**Kick-off memo: double-rod compact air cylinder, 40 mm bore, 60 mm stroke**

Builders of small automation machines ask us for a double-acting compact cylinder whose rod comes out at both ends, so that one end moves the work and the other carries a trip or a second tool. We expect to sell 5,000 a year, all strokes together.

**Duty**
- Air at 1 to 10 bar. At 6 bar it must move a 480 N load either way, using no more than 70 % of its theoretical force.
- Lying horizontally, it carries 5 kg, centred on the tip at either rod end, at up to 500 mm/s, and stops that load itself at both ends of travel.
- Life: 5 million double strokes, indoors, in dust and occasional damp, at -20 to +80 °C.

**Must fit**
- ISO 21287 mounting: four M6 threads on a 38 mm square at each end. M5 bolts must also pass right through at all four corners.
- Male M10 x 1.25 threads on both rod ends, each end 19 mm long including thread runout.
- G1/8 ports on one face, 8.2 mm in from each end face and 8 mm off the centre line, on opposite sides, to suit existing pipework.
- Customers' 8 mm T-slot switches in the other three faces: 5.4 mm mouth, 6.6 mm room, 5.7 mm deep. They need a field of 3 mT.

**Limits**
- Body within 60 x 60 x 120 mm.
- Space swept by the rod tips: 310 mm at most.
- Mass: 750 g at most.
- Factory cost: 40 euros at most.

We are a machining shop for pneumatic parts. Our lathes cannot hold a blank shorter than 27.5 mm, and our round bar arrives bright, not ground. Assembly is by hand, so pieces should go in straight and not be easy to mix up.

---

## What the loads ask for

The force target sets the rod diameter. The working area is π/4 × (40² − d²):

| Rod | Force at 6 bar | 70 % of it |
|---|---|---|
| 12 mm | 686 N | 480 N |
| 14 mm | 662 N | 463 N, too little |

The M10 end needs a shoulder behind it, so 12 mm is the choice. At 10 bar the thrust is 1,144 N each way.

The end stop is the hard case. The load with about 0.2 kg of piston and rods has ½ × 5.2 × 0.5² = 0.65 J. I design for 0.7 J with 10 bar still pushing. If an elastic stop gives 0.5 mm, then ½ × F × 0.5 mm = 0.7 J + 1,144 N × 0.5 mm, so F is about 5.1 kN. That is over four times the air's thrust, and it sizes the screws and the piston.

## Four corners that must do two jobs

The mounting square occupies all four corners, and M5 bolts must pass through them. The caps still have to be held on.

| Question | Chosen | Alternative, and why it loses |
|---|---|---|
| Holding the caps | Two hollow screws per cap, M10 x 1 outside and M6 inside | Tie rods in the corners block the through bolts. Screws between the corners have no room on the three slotted sides: even at 60 mm square, 30 − 20 − 5.7 = 4.3 mm is left between bore and switch slot |
| Rod | Two rods screwed together through the piston | A plain 12 mm one-piece rod has no shoulder to clamp a piston. Thinning one side makes the forces unequal and eats into the M10 end's shoulder |
| End stops | Polyurethane buffers on the piston | Adjustable air cushions add a sleeve, seal and needle at each end. 0.7 J doesn't justify them at 40 euros |
| Caps | One design, used twice | Left and right caps double the set-ups and can be mixed up |

A screw's 14 mm sunk hole reaches to 12 mm from the centre line, but the port thread on that side reaches 8 + 4.9 = 12.9 mm. So the screws use the diagonal clear of the port, and the other diagonal has M6 threads cut in the cap. Turning the same cap about for the rear end swaps the diagonals and puts the ports on opposite sides, as the pipework asks.

## Stacking the length

The piston is 11 mm over its buffers, and each cap's stop stands 2.5 mm into the barrel. The barrel is therefore 60 + 11 + 5 = 76 mm. Each cap adds 14.5 mm, for 105 mm overall. The rod shoulder stands 6 mm out at home, which keeps the 5 mm spanner flats outside the wiper. Tip to tip the rods measure 215 mm and sweep 275 mm.

## Barrel and cap screws

An extrusion brings the outline, six switch slots, screw channels and lightening voids in one step, which serves the cost aim. Steel would nearly triple the barrel's 210 g and miss the mass limit; it would also screen the magnet.

The thinnest wall round the plain bore is 1.57 mm, at a flute of a screw channel. Hoop stress at 10 bar is 1 MPa × 20 / 1.57 = 13 MPa, while 6063-T6 yields at 170 MPa or more.

Each flange screw takes half an end impact, about 2.6 kN. At 13 N m it clamps with 13 / (0.2 × 0.010) = 6.5 kN. The head bears on 48 mm² of cap, so 135 MPa; twice the torque would bring it close to yield.

## A piston meant to survive its own stops

Two like aluminium discs stand back to back, each with a lip and buffer moulded on. They enclose the magnet, so it carries no load. The buffer pushes near the rim while the rods hold the hub, so each impact bends the disc. The hub therefore runs out in a flat cone from 18 to 28 mm diameter. I estimate 104 MPa of bending stress at the worst point, still to be tested.

The front rod's pilot centres both discs and runs 2.5 mm into the rear rod to keep the two in line. At 16 N m the M8 x 1 joint clamps with 16 / (0.2 × 0.008) = 10 kN, against about 5.1 − 1.1 = 4.0 kN needed to stop the load. A small O-ring between the discs closes the leak path along the pilot.

## Carrying 5 kg sideways

The bush centres are 82 mm apart. At full stroke the tip overhangs the nearer one by 96 mm. The rod sees 49 N × 96 mm = 4.7 N m, or 28 MPa. At the front rod's clamping shoulder, 4.7 × 76/82 = 4.4 N m takes 41 MPa off the preload, and a hard stop in that position another 4.0 kN / 47 mm² = 85 MPa, 126 MPa in all. Discs of 6061-T6 would limit the joint to 10 N m and a preload of 132 MPa. Only 6 MPa would then be left, under 5 % of the preload, and tightening by torque scatters by more than that: the joint could open at each stop, tire and drop the load. At 16 N m the preload is 10 kN / 47 mm² = 213 MPa. If tightening misses by 30 %, that is 149 MPa at least, so the joint stays shut, and 277 MPa at most. A stop the other way can bring the shoulder to 277 + 126 = 403 MPa. The discs are therefore of a stronger, dearer aluminium, 7075-T6, which yields at about 460 MPa. These sums hold at 20 °C. Cold shrinks the discs more than the steel rods and loosens the joint; heat tightens it. Whether it stays shut at -20 °C, and discs and rods stay below yield at +80 °C, has to be worked out before release. This case is still to be tested.

The stud is thinnest at its 6.5 mm relief, 33.2 mm². Tightening pulls it with 13 kN at most, and I count the whole 4.0 kN of the stop on top: 17 kN / 33.2 mm² = 512 MPa. About half the torque twists it, which is 148 MPa of shear, so together √(512² + 3 × 148²) = 573 MPa. Soft 420 yields at about 350 MPa, so the rods are made of bar hardened and tempered to a yield of at least 650 MPa.

The nearer bush carries 49 × (1 + 96/82) = 106 N, under 1 MPa on its 12 x 10 mm area. At 0.5 m/s that makes 0.44 MPa m/s, and such bushes run dry at up to about 1.8. A guide band keeps the metal lands off the bore if the rod bends or the bushes wear.

## Getting the air in

At 500 mm/s a chamber takes 1,144 mm² × 500 mm/s = 572 cm³/s. Through the 4 mm passage that is 45 m/s. Six notches across the buffer give 6 × 2.5 × 1 = 15 mm², more than the passage's 12.6 mm², so air still reaches the whole piston face at the end of travel.

## Pieces and processes

| Piece | Material | Process, and what it asks |
|---|---|---|
| Barrel | Aluminium 6063-T6 | Extruded, sawn, fine bored, tapped, anodised; even walls |
| Bearing cap, 2 | Aluminium 6061-T6 | Slice of solid profile, turned and drilled, anodised; spigot and seats on one centre |
| Flange screw, 4 | Bolt steel 23MnB4 | Cold headed, thread rolled, hardened to 8.8, zinc plated |
| Front and rear rod | Stainless steel 420, hardened and tempered | Turned from bright bar, then ground; centres at the joint ends |
| Piston core, 2 | Aluminium 7075-T6 | Turned, magnet pocket milled; rounded pocket corners |
| Piston lip, 2 | TPU | Moulded round the core, keyed in a dovetail |
| Guide band | Acetal | Moulded, split |

A die-cast cap would still need its seats, ports and threads machined, so at 10,000 a year I don't spend money on a die.

Bought parts are two PTFE-lined bushes, two push-in rod seals with wipers, two cap O-rings, the piston O-ring and the magnet ring. Each rod seal snaps into a shallow groove, which saves a retaining ring. The cylinder has no cables of its own; the machine's two hoses connect to the ports through fittings.

## Assembly and service

1. Press the bush into each cap, push the greased rod seal in from outside and fit the O-ring.
2. Stack the first disc, O-ring, magnet, band and second disc on the front rod. Screw on the rear rod with thread locker.
3. Push the greased piston into the barrel. Its 40.87 mm mouth is wider than the 40.6 mm lips, so they start on the cone.
4. Fit each cap over a sleeve on the rod thread, set it flush, and tighten its screws.

For service, two screws release a cap and give access to the seals. Medium locker lets them undo.

## Check against the brief

| Target | Verdict |
|---|---|
| 40 mm bore, 60 mm stroke | Met |
| 480 N at 6 bar, at most 70 % | Met, with no margin: 70 % is 480 N |
| 1 to 10 bar | Barrel and cap screws hold 10 bar by calculation; the rod seal's hold in its groove and smooth starting at 1 bar to be tested |
| 5 kg carried at 500 mm/s | Carrying met by calculation for rods, their joint and bushes; in a hard stop the rod joint stays shut by calculation at 20 °C, and stopping is to be tested |
| 5 million double strokes | To be tested |
| Dust, damp, -20 to +80 °C | To be tested, once the rod joint is worked out for both extremes |
| M6 pattern, M5 through, M10 x 1.25, G1/8 | Met: 38 mm square, rod ends 19 mm long, ports 8.2 mm in and 8 mm off centre; the M6 cores are held at 5.15 mm to pass M5 |
| Switch slots; 3 mT | Slots met; field estimated at 6.7 mT, to be tested |
| Body 60 x 60 x 120 mm | Met: 54.5 x 54.5 x 105 mm |
| Sweep 310 mm | Met: 275 mm |
| Mass 750 g | Met by estimate: 650 g |
| 40 euros | Not costed; served by the extrusion, like caps and discs, and simple buffers. Machining times and prices of bought parts must be added up before release |
| Pieces go in straight, hard to mix up | Met: all push or screw in along the axis; the two caps are alike, and so are the two discs. A cap half a turn out would still screw on, but its port would plainly lie on the slotted underside |

Trade-offs I accept, and points still open:
- Each cap is 18 mm long but starts as a 27.5 mm slice, so about a third is waste. It also needs four set-ups.
- The flutes interrupt the thread in two of the barrel's channels.
- The screw's socket leaves only 1.1 mm of head wall at its lobes, and 0.35 mm at the countersunk rim.
- The lip stops 1.0 mm short of the cap's spigot, and the buffer may use 0.7 mm of that. This isn't settled: the buffer softens in heat and stiffens in cold, so its travel at +80 °C and the stop's force at -20 °C must be measured. If it gives more than 1.0 mm, the lip needs more room.
- With the air vented, the cylinder holds no load. Where a load could fall or push the rod back, the machine needs a spring-closed clamp on the load's slide, at its builder's cost. That stays open, as the builders have yet to be asked whether they will fit one.

design.py (build123d, millimetres) builds the pieces and their assembly, and ends with product, the parts list, where each made piece names the folder of its shop programs. Its other words: bodies: what moves as one, the first standing still; joins: how the copies of a body hold; joints: a tree, each at 0 in the pose drawn; stops: copies that meet at the end of a range; order: each copy with the way it comes from, and how far; show: about six seconds of the product at work; stands: false if it is held, hung or bolted down; mounted: what a wall, door or bench holds; part_of: the larger machine; yearly: how many are made in a year; spec: the ratings, loads, sizes and flows of such a product; drives: what moves each axis; tools: tool points with their payload.

FILE: design.py
"""Compact double-acting air cylinder with a through rod, ISO 21287, 40 mm bore, 60 mm stroke.

Every piece is built with the cylinder's axis as z; the port face looks along +y.
"""

from math import pi, radians, tan

from build123d import *


# Ratings
BORE = 40
STROKE = 60
ROD_D = 12
WORKING_BAR = 6
HIGHEST_BAR = 10
NEWTONS_PER_BAR = pi / 4 * (BORE**2 - ROD_D**2) / 10
FRONT_OUT = 39  # how far the front rod stands out of its home position

# Section of barrel and caps
SIDE = 54.5
FLAT = 49.5  # port face and underside, between the curved flanks
FLANK = 28  # straight middle of a flank
CORNER_R = 0.8
EDGE = 0.2  # broken edge at the seams and the outer faces
LEAD_IN = 0.3
PATTERN = 38  # mounting square of ISO 21287 for this bore
SCREW_CORNERS = [(-PATTERN / 2, PATTERN / 2), (PATTERN / 2, -PATTERN / 2)]
OTHER_CORNERS = [(-x, y) for x, y in SCREW_CORNERS]

# Slots for 8 mm T-slot proximity switches, two in each flank and two underneath
SLOT_FACES = (90, 180, 270)  # degrees from the port face
SLOT_PITCH = 11
SLOT_MOUTH = 5.4
SLOT_ROOM = 6.6
SLOT_LIP = 1.4
SLOT_DEPTH = 5.7
SLOT_R = 0.5

# Barrel
BARREL_L = 76
BORE_LEAD_IN_L = 1.2  # the mouth is wider than the lips and the fitted O-rings, so both start on the cone
BORE_LEAD_IN_ANGLE = 20
BORE_MOUTH_D = BORE + 2 * BORE_LEAD_IN_L * tan(radians(BORE_LEAD_IN_ANGLE))
WALL = 1.8  # round the voids of the profile
VOID_R = 0.7
RIB_X = 8  # rib between the two voids under the port face
FLUTE_D = 1.8
FLUTE_AT = 4.4
CHANNEL_D = 8.4  # as extruded; each is bored to size and place before it is tapped
CHANNEL_BORE_DEPTH = 21
CHANNEL_TAP_DEPTH = 18

# Flange screw: hollow, with the mounting thread inside
SCREW_D = 10
SCREW_PITCH = 1
SCREW_CORE_D = SCREW_D - SCREW_PITCH
SCREW_NECK_D = SCREW_D - 0.65 * SCREW_PITCH
SCREW_SHANK_L = 22
SCREW_THREAD_L = 17
SCREW_HEAD_D = 13.5
SCREW_HEAD_H = 8
SCREW_EDGE = 0.4
SCREW_SEAT_EDGE = 0.2
SCREW_TIP_CHAMFER = 0.8
SCREW_NM = 13  # 6.5 kN, over twice a screw's share of the hardest end impact; the cap under the head bears 135 MPa
SOCKET_OUTER_D = 11.35  # hexalobular socket T55, ISO 10664, which leaves the head a narrow rim
SOCKET_INNER_D = 8.05
SOCKET_LOBE_D = 2.2
SOCKET_DEPTH = 5
SOCKET_FLOOR = SCREW_HEAD_H - SOCKET_DEPTH
SOCKET_MOUTH_D = 12
SOCKET_MOUTH_L = 1.8
MOUNT_D = 6  # M6 mounting threads, ISO 21287
MOUNT_PITCH = 1
MOUNT_CORE_D = 5.15  # passes M5 through bolts: ISO 21287 asks 5.1 at least, and M6 6H allows this core
MOUNT_THREAD_L = 16

# Bearing cap: z = 0 is the face that lies on the barrel
CAP_T = 14.5
HEAD_BORE_D = 14  # holes at the corners
HEAD_BORE_DEPTH = 8.5
SCREW_HOLE_D = 10.5
CENTRING_D = 9
CENTRING_DEPTH = 5
CENTRING_LEAD_IN = 0.5
SPIGOT_D = BORE - 0.06  # spigot with its O-ring groove
SPIGOT_L = 3.5
CAP_RING_D = 38
CAP_CORD = 1.2
RING_GROOVE_D = 38.2  # squeezes the cord by 25 %, and is filled to 79 %
RING_GROOVE_W = 1.6
RING_GROOVE_Z = -BORE_LEAD_IN_L  # the ring seals in the plain bore, past the lead-in
STOP_D = 35  # step that the piston's buffer lands on
STOP_Z = -2.5
STOP_MOUTH_D = STOP_D + 2 * (SPIGOT_L + STOP_Z)  # flared, so that the buffer can bulge
RECESS_D = 26  # recess that the air comes in by
RECESS_Z = -1.9
BUSH_D = 14  # wrapped bush 12 x 14 x 10 to ISO 3547 in an H7 seat
BUSH_L = 10
BUSH_WALL = 0.99  # pressed in, its bore is the seat less two walls: 12.02, which leaves the rod 0.05
BUSH_PRESS = 0.04
WEB_D = 12.5  # shoulder between bush and rod seal
WEB_T = 0.8
SEAL_D = 17  # open seat that the rod seal is pushed into
SEAL_DEPTH = 5.5
SEAL_LEAD_IN = (0.5, 0.87)  # across and along, 30 degrees
SEAL_Z = CAP_T - SEAL_DEPTH
CATCH_D = 18.2  # shallow groove for the seal's bead: square outward, ramped inward so that the outer lip rides on
CATCH_Z = 4  # its square wall, from the seat's floor
CATCH_W = 0.9
CATCH_RAMP = 1
BUSH_STOP_Z = SEAL_Z - WEB_T

SEAL_L = 5.1
SEAL_BODY_L = 4.4
SEAL_BITE = 0.25  # of each free lip, into rod and seat
SEAL_LIP_T = 0.7
SEAL_CUP_DEPTH = 2
SEAL_WAIST_D = 12.4  # the rod leaves the bead no room to leave its groove; it bears 114 N at 10 bar
SEAL_PLAY = 0.1
SEAL_OVERTRAVEL = 0.4  # between lips and floor, so that the bead can be pushed past its wall and spring out
WIPER_FOOT_D = 14

# Air port, G1/8 to ISO 228
PORT_X = 8
PORT_SETBACK = 8.2  # from the outer face
PORT_Z = CAP_T - PORT_SETBACK
PORT_D = 9.728
PORT_PITCH = 25.4 / 28
PORT_MOUTH_D = 10.4
PORT_THREAD_L = 8
PORT_CORE_D = 8.8
PORT_CORE_DEPTH = 12
DUCT_D = 4.5  # on down from the port's floor
DUCT_DEPTH = 21
PASSAGE_D = 4  # from the duct to the chamber
PASSAGE_Y = 7
DRILL_POINT = 0.3  # length of a 118 degree point, in diameters

# Piston: two like discs back to back, z = 0 between them
PISTON_HALF = (BARREL_L - STROKE) / 2 + STOP_Z  # to the buffer's face
PILOT_D = 8
HUB_D = 18
HUB_FOOT_D = 28  # the hub runs out in a flat cone, past the pocket's inner wall and under the buffer
HUB_H = 4.5
CORE_H = 3
HUB_SLOPE = (HUB_H - CORE_H) / (HUB_FOOT_D - HUB_D)  # height for each mm of diameter
RING_CHAMFER = 1.5  # the two discs make a V-groove for the O-ring
PISTON_RING_D = 7.5
PISTON_CORD = 1.5
MAGNET_D = 32  # it lies in a pocket between the cores' hubs and rims, and carries no load
MAGNET_BORE = 26
MAGNET_W = 3
POCKET_D = MAGNET_D + 0.2
POCKET_BORE = MAGNET_BORE - 0.2
POCKET_Z = MAGNET_W / 2 + 0.05
POCKET_R = 0.5  # the magnet's chamfers clear it
BAND_SEAT_D = 37  # the split band sits on both cores' rims, between their lands
BAND_D = BORE - 0.2  # the two bushes guide the rod; the band keeps the lands off the bore when the rod bends or the bushes wear
BAND_W = 2
BAND_GAP = 1.5
BAND_SEAT_Z = BAND_W / 2 + 0.1
LAND_D = 39.4  # solid land that backs the lip, 0.3 from the bore
LAND_Z = 1.8
KEY_D = 35  # dovetail that the lip is moulded round
KEY_ROOT_D = 34
KEY_R = 0.2
LIP_HEEL_D = 39.2
LIP_D = 40.6  # free size, 0.3 a side over the bore
LIP_END_D = 40.1
LIP_T = 0.65
LIP_Z = 3.3  # 3.5 when bent into the bore, which is 1 short of the spigot; the buffer gives 0.7 at the hardest end impact
LIP_ROOT_Z = 2.4
LIP_ROOT_D = 38
LIP_ROOT_R = 0.4
BUFFER_BORE = 26
BUFFER_BORE_Z = CORE_H + HUB_SLOPE * (HUB_FOOT_D - BUFFER_BORE)  # where it stands on the hub's cone
BUFFER_D = 33.6
BUFFER_FOOT_D = 37
NOTCHES = 6  # let the air across the buffer at the end of the stroke
NOTCH_W = 2.5
NOTCH_DEPTH = 1

# Rods: z = 0 is the shoulder that clamps the piston
ROD_GROUND_D = ROD_D - 0.03  # f7, as the bushes ask
ROD_HOME = 6  # shoulder beyond the cap, rod home
ROD_L = BARREL_L / 2 + CAP_T + ROD_HOME + STROKE / 2 - HUB_H
END_D = 10  # M10 x 1.25 rod end, ISO 21287
END_PITCH = 1.25
END_L = 19
END_CHAMFER = 1.1
END_RELIEF_D = 8.2
END_RELIEF_W = 2  # its floor; the thread starts with a 45 degree flank
SHOULDER_CHAMFER = (0.35, 0.6)  # across and along, for the rod seal to ride over
FLATS = 10  # for a 10 mm spanner
FLATS_L = 5  # they stay out of the wiper when the buffer gives
FLATS_ANGLE = 35  # the rear rod's flats end up wherever its thread tightens; both are drawn alike
ROD_PILOT_D = PILOT_D - 0.03  # M8 x 1 joint between the rods
JOINT_SEAT_L = 3  # the pilot runs on into the rear rod, and keeps the two in line
ROD_PILOT_L = 2 * HUB_H + JOINT_SEAT_L - 0.5
STUD_D = 8
STUD_PITCH = 1
STUD_RELIEF_D = 6.5
STUD_RELIEF_W = 2
STUD_CHAMFER = 0.8
STUD_END = ROD_PILOT_L + 13
JOINT_CORE_D = STUD_D - STUD_PITCH
JOINT_THREAD_L = 17.5
JOINT_CORE_DEPTH = 20.5
JOINT_MOUTH_D = 8.6
CENTRE_D = 3  # in the stud's tip; this and the rear rod's mouth take the lathe's centre
CENTRE_ANGLE = 60
JOINT_NM = 16  # 10 kN, which keeps the joint shut in a hard stop; it asks for 7075-T6 discs and rods tempered to a yield of 650 MPa

FROM_BASE = (Align.CENTER, Align.CENTER, Align.MIN)
FROM_TOP = (Align.CENTER, Align.CENTER, Align.MAX)


def half_section(*points):
    """A closed outline of (diameter, z) points, to be revolved about z; a third number rounds that corner."""
    with BuildSketch(Plane.XZ) as section:
        with BuildLine():
            Polyline(*[(d / 2, z) for d, z, *_ in points], close=True)
        make_face()
        for d, z, radius in (point for point in points if len(point) == 3):
            fillet(section.vertices().sort_by_distance((d / 2, z))[0], radius)
    return section.sketch


def centre_hole(d, z=0):
    """Half section of a lathe centre's cone, from z along +z."""
    return half_section((0, z), (d, z), (0, z + d / 2 / tan(radians(CENTRE_ANGLE / 2))))


def drilled(d, depth, z=0):
    """Half section of a blind hole with its point, from z along +z."""
    return half_section((0, z), (d, z), (d, z + depth), (0, z + depth + DRILL_POINT * d))


def outline():
    """Flat port face and underside; the flanks curve in to meet them."""
    with BuildSketch() as section:
        with BuildLine():
            Line((SIDE / 2, 0), (SIDE / 2, FLANK / 2))
            TangentArc((SIDE / 2, FLANK / 2), (FLAT / 2, SIDE / 2), tangent=(0, 1))
            Line((FLAT / 2, SIDE / 2), (0, SIDE / 2))
            mirror(about=Plane.YZ)
            mirror(about=Plane.XZ)
        make_face()
        fillet(section.vertices().filter_by(lambda v: abs(abs(v.X) - FLAT / 2) < 1e-3), CORNER_R)
    return section.sketch


def switch_slots():
    """The six T-slots, each with a flared mouth."""
    top, flare = SIDE / 2, (SLOT_ROOM - SLOT_MOUTH) / 2
    wall = [(SLOT_ROOM / 2, top + 1), (SLOT_ROOM / 2, top), (SLOT_MOUTH / 2, top - flare), (SLOT_MOUTH / 2, top - SLOT_LIP),
            (SLOT_ROOM / 2, top - SLOT_LIP - flare), (SLOT_ROOM / 2, top - SLOT_DEPTH)]
    with BuildSketch() as slot:
        Polygon(*[(-x, y) for x, y in wall], *reversed(wall), align=None)
        fillet(slot.vertices().group_by(Axis.Y)[0], SLOT_R)
    with BuildSketch() as slots:
        with Locations(*[Rot(0, 0, angle) for angle in SLOT_FACES]):
            with GridLocations(SLOT_PITCH, 0, 2, 1):
                add(slot.sketch)
    return slots.sketch


def channels():
    """Screw channels as extruded: fluted for the front screws, round for the rear ones."""
    with BuildSketch() as section:
        with Locations(*SCREW_CORNERS, *OTHER_CORNERS):
            Circle(CHANNEL_D / 2)
        with Locations(*SCREW_CORNERS):
            with PolarLocations(FLUTE_AT, 4, start_angle=45):
                Circle(FLUTE_D / 2)
    return section.sketch


def voids():
    """Voids that keep the barrel's walls even: two under the port face, three beside the round channels."""
    inner, middle = SIDE / 2 - WALL, PATTERN / 2
    slots_end = (SLOT_PITCH + SLOT_ROOM) / 2 + WALL
    rooms = [(-middle, RIB_X - WALL / 2, middle, inner), (RIB_X + WALL / 2, middle, middle, inner),
             (middle, inner, slots_end, middle), (-inner, -middle, -middle, -slots_end), (-middle, -slots_end, -inner, -middle)]
    with BuildSketch() as section:
        for x0, x1, y0, y1 in rooms:
            with Locations((x0, y0)):
                Rectangle(x1 - x0, y1 - y0, align=Align.MIN)
        Circle(BORE / 2 + WALL, mode=Mode.SUBTRACT)
        with Locations(*SCREW_CORNERS, *OTHER_CORNERS):
            Circle(SCREW_D / 2 + WALL, mode=Mode.SUBTRACT)
        offset(amount=-VOID_R)
        offset(amount=VOID_R)
    return section.sketch


def socket():
    """Hexalobular drive: six lobes with round hollows between them."""
    lobe_at = (SOCKET_OUTER_D - SOCKET_LOBE_D) / 2
    along = Vector(1, 0).rotate(Axis.Z, 30).X * lobe_at
    inner, lobe = SOCKET_INNER_D / 2, SOCKET_LOBE_D / 2
    hollow = (inner**2 + lobe_at**2 - 2 * inner * along - lobe**2) / (2 * (lobe + along - inner))
    centre = Vector(inner + hollow, 0).rotate(Axis.Z, 30)
    meet = Vector(lobe_at, 0) + (centre - Vector(lobe_at, 0)).normalized() * lobe
    with BuildSketch() as section:
        with BuildLine():
            for angle in range(0, 360, 60):
                before, after = Vector(meet.X, -meet.Y).rotate(Axis.Z, angle), meet.rotate(Axis.Z, angle)
                ThreePointArc(before, Vector(SOCKET_OUTER_D / 2, 0).rotate(Axis.Z, angle), after)
                ThreePointArc(after, Vector(inner, 0).rotate(Axis.Z, angle + 30), before.rotate(Axis.Z, 60))
        make_face()
    return section.sketch


def make_barrel():
    end = BARREL_L / 2
    with BuildPart() as barrel:
        extrude(outline(), end, both=True)
        chamfer(barrel.edges().group_by(Axis.Z)[0] + barrel.edges().group_by(Axis.Z)[-1], EDGE)
        for hollow in (switch_slots(), channels(), voids()):
            extrude(hollow, end, both=True, mode=Mode.SUBTRACT)
        revolve(half_section((0, -end), (BORE_MOUTH_D, -end), (BORE, BORE_LEAD_IN_L - end), (BORE, end - BORE_LEAD_IN_L), (BORE_MOUTH_D, end), (0, end)),
                Axis.Z, mode=Mode.SUBTRACT)
        # Each end is bored and tapped on the diagonal that its cap's screws use
        for face in (Pos(0, 0, end), Rot(0, 180, 0) * Pos(0, 0, end)):
            with Locations(*[face * Pos(x, y) for x, y in SCREW_CORNERS]):
                Cylinder(SCREW_CORE_D / 2, CHANNEL_BORE_DEPTH, align=FROM_TOP, mode=Mode.SUBTRACT)
                Cylinder(SCREW_D / 2, CHANNEL_TAP_DEPTH, align=FROM_TOP, mode=Mode.SUBTRACT)
                Cone(SCREW_D / 2, SCREW_D / 2 + EDGE, EDGE, align=FROM_TOP, mode=Mode.SUBTRACT)
    return barrel.part


def make_bearing_cap():
    port = Plane((PORT_X, SIDE / 2, PORT_Z), z_dir=(0, -1, 0))
    across, along = SEAL_LEAD_IN
    groove_end, catch = RING_GROOVE_Z - RING_GROOVE_W, SEAL_Z + CATCH_Z
    with BuildPart() as cap:
        extrude(outline(), CAP_T, dir=(0, 0, 1))
        chamfer(cap.edges().group_by(Axis.Z)[0] + cap.edges().group_by(Axis.Z)[-1], EDGE)
        extrude(switch_slots(), CAP_T, both=True, mode=Mode.SUBTRACT)
        # Spigot, with the O-ring's groove
        revolve(half_section((0, 0), (SPIGOT_D, 0), (SPIGOT_D, RING_GROOVE_Z), (RING_GROOVE_D, RING_GROOVE_Z), (RING_GROOVE_D, groove_end), (SPIGOT_D, groove_end),
                             (SPIGOT_D, LEAD_IN - SPIGOT_L), (SPIGOT_D - 2 * LEAD_IN, -SPIGOT_L), (0, -SPIGOT_L)), Axis.Z)
        # From the inside out: buffer step, air recess, bush seat, shoulder, seal seat with its lead-in
        revolve(half_section((0, -SPIGOT_L), (STOP_MOUTH_D, -SPIGOT_L), (STOP_D, STOP_Z), (RECESS_D, STOP_Z), (RECESS_D, RECESS_Z),
                             (BUSH_D + 2 * LEAD_IN, RECESS_Z), (BUSH_D, RECESS_Z + 2 * LEAD_IN), (BUSH_D, BUSH_STOP_Z), (WEB_D, BUSH_STOP_Z), (WEB_D, SEAL_Z),
                             (SEAL_D, SEAL_Z), (SEAL_D, CAP_T - along), (SEAL_D + 2 * across, CAP_T), (0, CAP_T)), Axis.Z, mode=Mode.SUBTRACT)
        # Groove for the seal's bead
        revolve(half_section((SEAL_D, catch - CATCH_W - CATCH_RAMP), (CATCH_D, catch - CATCH_W), (CATCH_D, catch), (SEAL_D, catch)), Axis.Z, mode=Mode.SUBTRACT)
        # Sunk holes for the flange screws
        with Locations(*[(x, y, CAP_T) for x, y in SCREW_CORNERS]):
            CounterBoreHole(SCREW_HOLE_D / 2, HEAD_BORE_D / 2, HEAD_BORE_DEPTH)
            Cone(HEAD_BORE_D / 2, HEAD_BORE_D / 2 + EDGE, EDGE, align=FROM_TOP, mode=Mode.SUBTRACT)
        # Mounting threads with centring bores on the other diagonal
        with Locations(*[(x, y, CAP_T) for x, y in OTHER_CORNERS]):
            CounterBoreHole(MOUNT_D / 2, CENTRING_D / 2, CENTRING_DEPTH)
            Cone(CENTRING_D / 2, CENTRING_D / 2 + CENTRING_LEAD_IN, CENTRING_LEAD_IN, align=FROM_TOP, mode=Mode.SUBTRACT)
        # Port, duct and passage to the chamber
        with Locations(port):
            Cone(PORT_MOUTH_D / 2, PORT_D / 2, (PORT_MOUTH_D - PORT_D) / 2, align=FROM_BASE, mode=Mode.SUBTRACT)
            Cylinder(PORT_D / 2, PORT_THREAD_L, align=FROM_BASE, mode=Mode.SUBTRACT)
        for place, d, depth in ((port, PORT_CORE_D, PORT_CORE_DEPTH), (port, DUCT_D, DUCT_DEPTH),
                                (Plane((PORT_X, PASSAGE_Y, RECESS_Z)), PASSAGE_D, PORT_Z - RECESS_Z)):
            revolve(place * drilled(d, depth), Axis(place.origin, place.z_dir), mode=Mode.SUBTRACT)
    return cap.part


def make_flange_screw():
    """z = 0 is the face under the head."""
    tip, thread_end = -SCREW_SHANK_L, SCREW_THREAD_L - SCREW_SHANK_L
    with BuildPart() as screw:
        revolve(half_section((0, tip), (SCREW_D - 2 * SCREW_TIP_CHAMFER, tip), (SCREW_D, tip + SCREW_TIP_CHAMFER), (SCREW_D, thread_end),
                             (SCREW_NECK_D, thread_end), (SCREW_NECK_D, -SCREW_EDGE), (SCREW_NECK_D + 2 * SCREW_EDGE, 0),
                             (SCREW_HEAD_D - 2 * SCREW_SEAT_EDGE, 0), (SCREW_HEAD_D, SCREW_SEAT_EDGE),
                             (SCREW_HEAD_D, SCREW_HEAD_H - SCREW_EDGE), (SCREW_HEAD_D - 2 * SCREW_EDGE, SCREW_HEAD_H), (0, SCREW_HEAD_H)), Axis.Z)
        extrude(Pos(0, 0, SOCKET_FLOOR) * socket(), SOCKET_DEPTH, dir=(0, 0, 1), mode=Mode.SUBTRACT)
        with Locations((0, 0, SCREW_HEAD_H)):
            Cone(MOUNT_D / 2, SOCKET_MOUTH_D / 2, SOCKET_MOUTH_L, align=FROM_TOP, mode=Mode.SUBTRACT)
        with Locations((0, 0, SOCKET_FLOOR)):
            Hole(MOUNT_CORE_D / 2)
            Cylinder(MOUNT_D / 2, MOUNT_THREAD_L, align=FROM_TOP, mode=Mode.SUBTRACT)
    return screw.part


def rod_section():
    """What both rods share: the running surface, the relief and the threaded end."""
    across, along = SHOULDER_CHAMFER
    tip = ROD_L + END_L
    return half_section((0, 0), (ROD_GROUND_D - 2 * EDGE, 0), (ROD_GROUND_D, EDGE), (ROD_GROUND_D, ROD_L - along), (ROD_GROUND_D - 2 * across, ROD_L),
                        (END_RELIEF_D, ROD_L), (END_RELIEF_D, ROD_L + END_RELIEF_W), (END_D, ROD_L + END_RELIEF_W + (END_D - END_RELIEF_D) / 2),
                        (END_D, tip - END_CHAMFER), (END_D - 2 * END_CHAMFER, tip), (0, tip))


def spanner_flats():
    with BuildSketch(Plane.XY.offset(ROD_L - FLATS_L)) as flats:
        with GridLocations(FLATS + ROD_D, 0, 2, 1):
            Rectangle(ROD_D, ROD_D)
    return flats.sketch


def make_front_rod():
    relief_end = -ROD_PILOT_L - STUD_RELIEF_W
    with BuildPart() as rod:
        revolve(rod_section(), Axis.Z)
        extrude(spanner_flats(), FLATS_L, mode=Mode.SUBTRACT)
        # Pilot for the piston discs, and the stud that the rear rod screws on to
        revolve(half_section((0, 0), (ROD_PILOT_D, 0), (ROD_PILOT_D, -ROD_PILOT_L), (STUD_RELIEF_D, -ROD_PILOT_L), (STUD_RELIEF_D, relief_end),
                             (STUD_D, relief_end - (STUD_D - STUD_RELIEF_D) / 2), (STUD_D, STUD_CHAMFER - STUD_END), (STUD_D - 2 * STUD_CHAMFER, -STUD_END), (0, -STUD_END)), Axis.Z)
        revolve(centre_hole(CENTRE_D, -STUD_END), Axis.Z, mode=Mode.SUBTRACT)
    return rod.part


def make_rear_rod():
    with BuildPart() as rod:
        revolve(rod_section(), Axis.Z)
        extrude(spanner_flats(), FLATS_L, mode=Mode.SUBTRACT)
        # Seat for the front rod's pilot, and the tapped hole for its stud
        revolve(drilled(JOINT_CORE_D, JOINT_CORE_DEPTH), Axis.Z, mode=Mode.SUBTRACT)
        Cylinder(STUD_D / 2, JOINT_THREAD_L, align=FROM_BASE, mode=Mode.SUBTRACT)
        revolve(centre_hole(JOINT_MOUTH_D), Axis.Z, mode=Mode.SUBTRACT)
    return rod.part


def dovetail():
    """Where core and lip key into each other, from the land up to the core's web."""
    return [(KEY_ROOT_D, LAND_Z, KEY_R), (KEY_D, CORE_H - LEAD_IN), (KEY_D, CORE_H)]


def make_piston_core():
    """A rim for the guide band, a land and a dovetail for the lip, a hub that the rod's shoulder clamps, and half of the magnet's pocket."""
    with BuildPart() as core:
        revolve(half_section((PILOT_D, RING_CHAMFER), (PILOT_D + 2 * RING_CHAMFER, 0), (BAND_SEAT_D, 0), (BAND_SEAT_D, BAND_SEAT_Z),
                             (LAND_D, BAND_SEAT_Z), (LAND_D, LAND_Z), *dovetail(),
                             (HUB_FOOT_D, CORE_H), (HUB_D, HUB_H), (PILOT_D + 2 * LEAD_IN, HUB_H), (PILOT_D, HUB_H - LEAD_IN)), Axis.Z)
        with BuildSketch():
            Circle(POCKET_D / 2)
            Circle(POCKET_BORE / 2, mode=Mode.SUBTRACT)
        extrude(amount=POCKET_Z, mode=Mode.SUBTRACT)
        fillet(core.edges().filter_by(GeomType.CIRCLE).filter_by_position(Axis.Z, POCKET_Z - 0.01, POCKET_Z + 0.01), POCKET_R)
        chamfer(core.edges().filter_by(GeomType.CIRCLE).group_by(Axis.Z)[0].sort_by(SortBy.RADIUS)[1:], LEAD_IN)
    return core.part


def lip_back():
    """From the land outward: the heel, the sealing edge and the lip's end."""
    return [(LIP_HEEL_D, LAND_Z), (LIP_D, LIP_Z - LEAD_IN), (LIP_END_D, LIP_Z)]


def lip_section():
    return half_section(*lip_back(), (LIP_D - 2 * LIP_T, LIP_Z), (LIP_ROOT_D, LIP_ROOT_Z, LIP_ROOT_R), (BUFFER_FOOT_D, LIP_ROOT_Z, LIP_ROOT_R),
                        (BUFFER_D, PISTON_HALF), (BUFFER_BORE + 2 * LEAD_IN, PISTON_HALF), (BUFFER_BORE, BUFFER_BORE_Z), (HUB_FOOT_D, CORE_H),
                        *reversed(dovetail()))


def make_piston_lip():
    """Sealing lip and end buffer in one, 85 Shore A, moulded on to the primed core. The room between the two lips is shut, and holds grease."""
    with BuildPart() as lip:
        revolve(lip_section(), Axis.Z)
        with BuildSketch(Plane.XY.offset(PISTON_HALF)):
            with PolarLocations((BUFFER_BORE + BUFFER_D) / 4, NOTCHES):
                Rectangle(BUFFER_D - BUFFER_BORE, NOTCH_W)
        extrude(amount=-NOTCH_DEPTH, mode=Mode.SUBTRACT)
    return lip.part


def make_guide_band():
    with BuildPart() as band:
        with BuildSketch():
            Circle(BAND_D / 2)
            Circle(BAND_SEAT_D / 2, mode=Mode.SUBTRACT)
            Rectangle(BAND_GAP, BAND_D, align=(Align.CENTER, Align.MIN), mode=Mode.SUBTRACT)
        extrude(amount=BAND_W / 2, both=True)
        chamfer(band.edges().filter_by(GeomType.CIRCLE), EDGE)
    return band.part


def make_magnet_ring():
    with BuildPart() as magnet:
        Cylinder(MAGNET_D / 2, MAGNET_W)
        Hole(MAGNET_BORE / 2)
        chamfer(magnet.edges().filter_by(GeomType.CIRCLE), LEAD_IN)
    return magnet.part


def make_rod_bush():
    """In its free size, outside and inside."""
    with BuildPart() as bush:
        Cylinder((BUSH_D + BUSH_PRESS) / 2, BUSH_L, align=FROM_TOP)
        chamfer(bush.edges().filter_by(GeomType.CIRCLE), LEAD_IN)
        Hole((BUSH_D + BUSH_PRESS) / 2 - BUSH_WALL)
    return bush.part


def seal_section():
    inner, outer, body, bead = ROD_D - 2 * SEAL_BITE, SEAL_D + 2 * SEAL_BITE, SEAL_D - SEAL_PLAY, CATCH_D - SEAL_PLAY
    lip, tip, crest, root, ramp_end = 2 * SEAL_LIP_T, SEAL_OVERTRAVEL, SEAL_OVERTRAVEL + LEAD_IN, SEAL_CUP_DEPTH, CATCH_Z - CATCH_W + SEAL_PLAY
    return half_section((inner, crest), (inner + 2 * LEAD_IN, tip), (inner + lip, tip), (SEAL_WAIST_D + lip, root, LEAD_IN), (body - lip, root, LEAD_IN),
                        (outer - lip, tip), (body, tip), (outer, crest), (body, root), (body, ramp_end - CATCH_RAMP), (bead, ramp_end), (bead, CATCH_Z),
                        (body, CATCH_Z), (body, SEAL_BODY_L), (WIPER_FOOT_D, SEAL_BODY_L), (inner + lip, SEAL_L), (inner, SEAL_L),
                        (SEAL_WAIST_D, CATCH_Z), (SEAL_WAIST_D, root))


def make_rod_seal():
    """Two lips face the air, the single wiper lip faces out, and a ramped bead snaps 0.55 into the cap. The lips have their free sizes; z = 0 is the seat's floor."""
    with BuildPart() as seal:
        revolve(seal_section(), Axis.Z)
    return seal.part


def make_o_ring(bore, cord):
    with BuildPart() as ring:
        Torus((bore + cord) / 2, cord / 2)
    return ring.part


# Places: the cylinder lies on its underside, the front rod towards -y
AXIS_Z = SIDE / 2
BODY = Pos(0, 0, AXIS_Z) * Rot(90, 0, 0)
PISTON = BODY * Pos(0, 0, FRONT_OUT - STROKE / 2) * Rot(0, 0, -FLATS_ANGLE)
ENDS = [Rot(0, 0, 0), Rot(0, 180, 0)]  # the rear cap is the front cap turned about, so its screws take the other diagonal
CAPS = [BODY * end * Pos(0, 0, BARREL_L / 2) for end in ENDS]
DISCS = [PISTON * end for end in ENDS]
FRONT, REAR = [0, -1, 0], [0, 1, 0]


def point(place, x, y, z):
    return [round(v, 3) for v in (place * Pos(x, y, z)).position]


def thread(male, d, pitch, start, end):
    return {"male": male, "d": d, "pitch": pitch, "from": list(start), "to": list(end)}


def cap_group(name, n, outward, inward):
    return {"group": name, "steps": [{"put": [f"Bearing cap-{n}"]},
                                     {"put": [f"Rod bush-{n}"], "from": inward, "travel": 20},
                                     {"put": [f"Rod seal-{n}"], "from": outward, "travel": 12},  # greased; pushed straight in by its back, with about 100 N
                                     {"put": [f"Cap O-ring-{n}"], "from": inward, "travel": 10}]}


def disc_group(name, n):
    # The lip is injection moulded round the core
    return {"group": name, "steps": [{"put": [f"Piston core-{n}"]}, {"put": [f"Piston lip-{n}"], "in_place": "poured"}]}


if __name__ == "__main__":
    cap, screw, core, lip = make_bearing_cap(), make_flange_screw(), make_piston_core(), make_piston_lip()
    bush, seal, cap_ring = make_rod_bush(), make_rod_seal(), make_o_ring(CAP_RING_D, CAP_CORD)
    assembly = Compound(children=[
        BODY * make_barrel(),  # Barrel-1
        *[place * cap for place in CAPS],  # Bearing cap
        *[place * Pos(x, y, CAP_T - HEAD_BORE_DEPTH) * screw for place in CAPS for x, y in SCREW_CORNERS],  # Flange screw
        *[place * Pos(0, 0, BUSH_STOP_Z) * bush for place in CAPS],  # Rod bush
        *[place * Pos(0, 0, SEAL_Z) * seal for place in CAPS],  # Rod seal
        *[place * Pos(0, 0, RING_GROOVE_Z - RING_GROOVE_W / 2) * cap_ring for place in CAPS],  # Cap O-ring
        DISCS[0] * Pos(0, 0, HUB_H) * make_front_rod(),  # Front rod-1
        DISCS[1] * Pos(0, 0, HUB_H) * make_rear_rod(),  # Rear rod-1
        *[place * core for place in DISCS],  # Piston core
        *[place * lip for place in DISCS],  # Piston lip
        PISTON * make_o_ring(PISTON_RING_D, PISTON_CORD),  # Piston O-ring-1
        PISTON * make_magnet_ring(),  # Magnet ring-1
        PISTON * make_guide_band(),  # Guide band-1
    ])

ROD_END_THREAD = thread(True, END_D, END_PITCH, (0, 0, ROD_L + END_L), (0, 0, ROD_L + END_RELIEF_W))
HOME, OUT = -FRONT_OUT, STROKE - FRONT_OUT
PORTS = [point(place, PORT_X, SIDE / 2 - 2, PORT_Z) for place in CAPS]

product = {
    "name": "Compact through-rod air cylinder, ISO 21287, 40 x 60",
    "yearly": 5000,  # estimate for the through-rod version of this bore, in all its strokes, which share the tools
    "pieces": {
        "Barrel": {"folder": "barrel", "material": "aluminium 6063-T6", "finish": "anodised aluminium",
                   "threads": [thread(False, SCREW_D, SCREW_PITCH, (way * x, y, way * BARREL_L / 2), (way * x, y, way * (BARREL_L / 2 - CHANNEL_TAP_DEPTH)))
                               for way in (1, -1) for x, y in SCREW_CORNERS]},
        "Bearing cap": {"folder": "bearing_cap", "material": "aluminium 6061-T6", "finish": "anodised aluminium",
                        "threads": [thread(False, PORT_D, PORT_PITCH, (PORT_X, SIDE / 2, PORT_Z), (PORT_X, SIDE / 2 - PORT_THREAD_L, PORT_Z)),
                                    *[thread(False, MOUNT_D, MOUNT_PITCH, (x, y, CAP_T - CENTRING_DEPTH), (x, y, 0)) for x, y in OTHER_CORNERS]]},
        "Flange screw": {"folder": "flange_screw", "material": "bolt steel 23MnB4", "finish": "zinc steel",
                         "threads": [thread(True, SCREW_D, SCREW_PITCH, (0, 0, -SCREW_SHANK_L), (0, 0, SCREW_THREAD_L - SCREW_SHANK_L)),
                                     thread(False, MOUNT_D, MOUNT_PITCH, (0, 0, SOCKET_FLOOR), (0, 0, SOCKET_FLOOR - MOUNT_THREAD_L))]},
        "Front rod": {"folder": "front_rod", "material": "stainless steel 420", "finish": "stainless steel",
                      "threads": [ROD_END_THREAD, thread(True, STUD_D, STUD_PITCH, (0, 0, -STUD_END), (0, 0, -ROD_PILOT_L - STUD_RELIEF_W))]},
        "Rear rod": {"folder": "rear_rod", "material": "stainless steel 420", "finish": "stainless steel",
                     "threads": [ROD_END_THREAD, thread(False, STUD_D, STUD_PITCH, (0, 0, JOINT_SEAT_L), (0, 0, JOINT_THREAD_L))]},
        "Piston core": {"folder": "piston_core", "material": "aluminium 7075-T6", "finish": "aluminium"},
        "Piston lip": {"folder": "piston_lip", "material": "TPU", "finish": "#b9b6ad plastic"},
        "Guide band": {"folder": "guide_band", "material": "acetal (POM)", "finish": "white plastic"},
        "Magnet ring": {"bought": f"ring magnet {MAGNET_D} x {MAGNET_BORE} x {MAGNET_W}, bonded NdFeB, magnetised axially, edges chamfered {LEAD_IN}",
                        "finish": "dark grey plastic", "material": "bonded neodymium", "grams": 4.9},
        "Rod bush": {"bought": "wrapped plain bush 12 x 14 x 10, steel backed, bronze and PTFE lined", "finish": "bronze", "material": "phosphor bronze", "grams": 3},
        "Rod seal": {"bought": f"push-in pneumatic rod seal with wiper and retaining bead {ROD_D} x {SEAL_D} x {SEAL_L}, polyurethane",
                     "finish": "#3a2a20 rubber", "material": "TPU", "grams": 0.5},
        "Cap O-ring": {"bought": f"ORING {CAP_RING_D}x{CAP_CORD}", "material": "rubber NBR"},
        "Piston O-ring": {"bought": f"ORING {PISTON_RING_D}x{PISTON_CORD}", "material": "rubber NBR"},
    },
    "bodies": {
        "housing": ["Barrel-1", "Bearing cap-1", "Bearing cap-2"],
        "piston rod": ["Front rod-1", "Rear rod-1", "Piston core-1", "Piston core-2", "Piston lip-1", "Piston lip-2",
                       "Piston O-ring-1", "Magnet ring-1", "Guide band-1"],
    },
    "joins": [*[[f"Rod bush-{n}", f"Bearing cap-{n}", "press"] for n in (1, 2)],
              *[[f"Rod seal-{n}", f"Bearing cap-{n}", "snap"] for n in (1, 2)],
              *[[f"Piston lip-{n}", f"Piston core-{n}", "overmould"] for n in (1, 2)],
              *[[f"Flange screw-{n}", "Barrel-1", "glue"] for n in (1, 2, 3, 4)], ["Rear rod-1", "Front rod-1", "glue"]],
    "part_of": "automation machine",
    "stands": False,
    "mounted": ["Bearing cap-1"],
    # The air drives the slide; the round rod is free to turn, against the friction of its seals
    "joints": [{"name": "rod", "type": "turn-slide", "on": "housing", "moves": "piston rod", "at": [0, 0, AXIS_Z], "axis": FRONT, "range": [HOME, OUT]}],
    "stops": [{"joint": "rod.slide", "at": OUT, "between": ["Piston lip-1", "Bearing cap-1"]},
              {"joint": "rod.slide", "at": HOME, "between": ["Piston lip-2", "Bearing cap-2"]}],
    # Pressure times area, at 6 and at 10 bar; throttles outside set the speed. Vented, it holds nothing
    "drives": [{"joint": "rod.slide", "by": ["Barrel-1", "Piston lip-1"], "rated": round(WORKING_BAR * NEWTONS_PER_BAR),
                "peak": round(HIGHEST_BAR * NEWTONS_PER_BAR), "speed": 500, "brake": False}],
    # The buffers take 0.7 J, which is 5 kg carried on the rod at 0.5 m/s; the thrust along the rod stands under work and loads
    "tools": [{"on": "Front rod-1", "at": point(PISTON, 0, 0, HUB_H + ROD_L + END_L), "payload_kg": 5}],
    # No electrics and no cables. The one supply is air at 1 to 10 bar, from the machine's 5/2 valve through a G1/8 port in each cap:
    # 686 N each way at 6 bar. Switches laid in the slots read the piston's magnet; the machine's dump valve is the stop.
    "order": [
        cap_group("front cap", 1, FRONT, REAR),
        cap_group("rear cap", 2, REAR, FRONT),
        disc_group("front disc", 1),
        disc_group("rear disc", 2),
        {"group": "piston rod", "steps": [{"put": ["Front rod-1"]},
                                          {"put": ["@front disc"], "from": REAR, "travel": 30},
                                          {"put": ["Piston O-ring-1"], "from": REAR, "travel": 25},
                                          {"put": ["Magnet ring-1"], "from": REAR, "travel": 25},
                                          {"put": ["Guide band-1"], "from": REAR, "travel": 25},
                                          {"put": ["@rear disc"], "from": REAR, "travel": 25},
                                          {"put": ["Rear rod-1"], "from": REAR, "travel": 20}]},  # screwed on, to JOINT_NM
        {"put": ["Barrel-1"]},
        {"put": ["@piston rod"], "from": FRONT, "travel": 145},  # greased; the lead-in closes the leading lip
        {"put": ["@front cap"], "from": FRONT, "travel": 90},  # over a sleeve on the thread; set flush by the port face
        {"put": ["Flange screw-1", "Flange screw-2"], "from": FRONT, "travel": 35},  # all four to SCREW_NM
        {"put": ["@rear cap"], "from": REAR, "travel": 75},
        {"put": ["Flange screw-3", "Flange screw-4"], "from": REAR, "travel": 35},
    ],
    "show": [{"move": {"rod.slide": OUT}, "seconds": 0.7}, {"move": {"rod.slide": HOME}, "seconds": 1.2}, {"move": {"rod.slide": OUT}, "seconds": 1.2},
             {"move": {"rod.slide": HOME}, "seconds": 1.2}, {"move": {"rod.slide": 0}, "seconds": 0.9}, {"move": {"rod.turn": 180}, "seconds": 0.8}],
    "spec": {
        "size": [2 * (HUB_H + ROD_L + END_L), SIDE, SIDE],
        "grams": 650,
        "mates": [["Bearing cap-1", "G1/8"], ["Bearing cap-2", "G1/8"], ["Bearing cap-1", f"holes {PATTERN}"], ["Bearing cap-2", f"holes {PATTERN}"],
                  ["Front rod-1", "M10x1.25"], ["Rear rod-1", "M10x1.25"]],
        # A moving load is held to 70 % of the force at 6 bar
        "work": [{"drive": "rod.slide", "by": "fluid", "out": "rod.slide", "travel": STROKE, "newtons": 480, "rated": round(WORKING_BAR * NEWTONS_PER_BAR)}],
        "loads": [{"in": "Barrel-1", "bar": HIGHEST_BAR}, {"joint": "rod.slide", "newtons": round(HIGHEST_BAR * NEWTONS_PER_BAR)}],
        # Each port fills and vents its own chamber, at both ends of the stroke; 500 mm/s needs a bore of 2.5.
        "flows": [{"of": "air", "bar": HIGHEST_BAR, "in": port, "out": point(place, 0, -(LIP_ROOT_D + BUFFER_FOOT_D) / 4, -SPIGOT_L - 0.7), "open": {"rod.slide": end}, "bore": 2.5}
                  for place, port in zip(CAPS, PORTS) for end in (HOME, OUT)],
    },
}
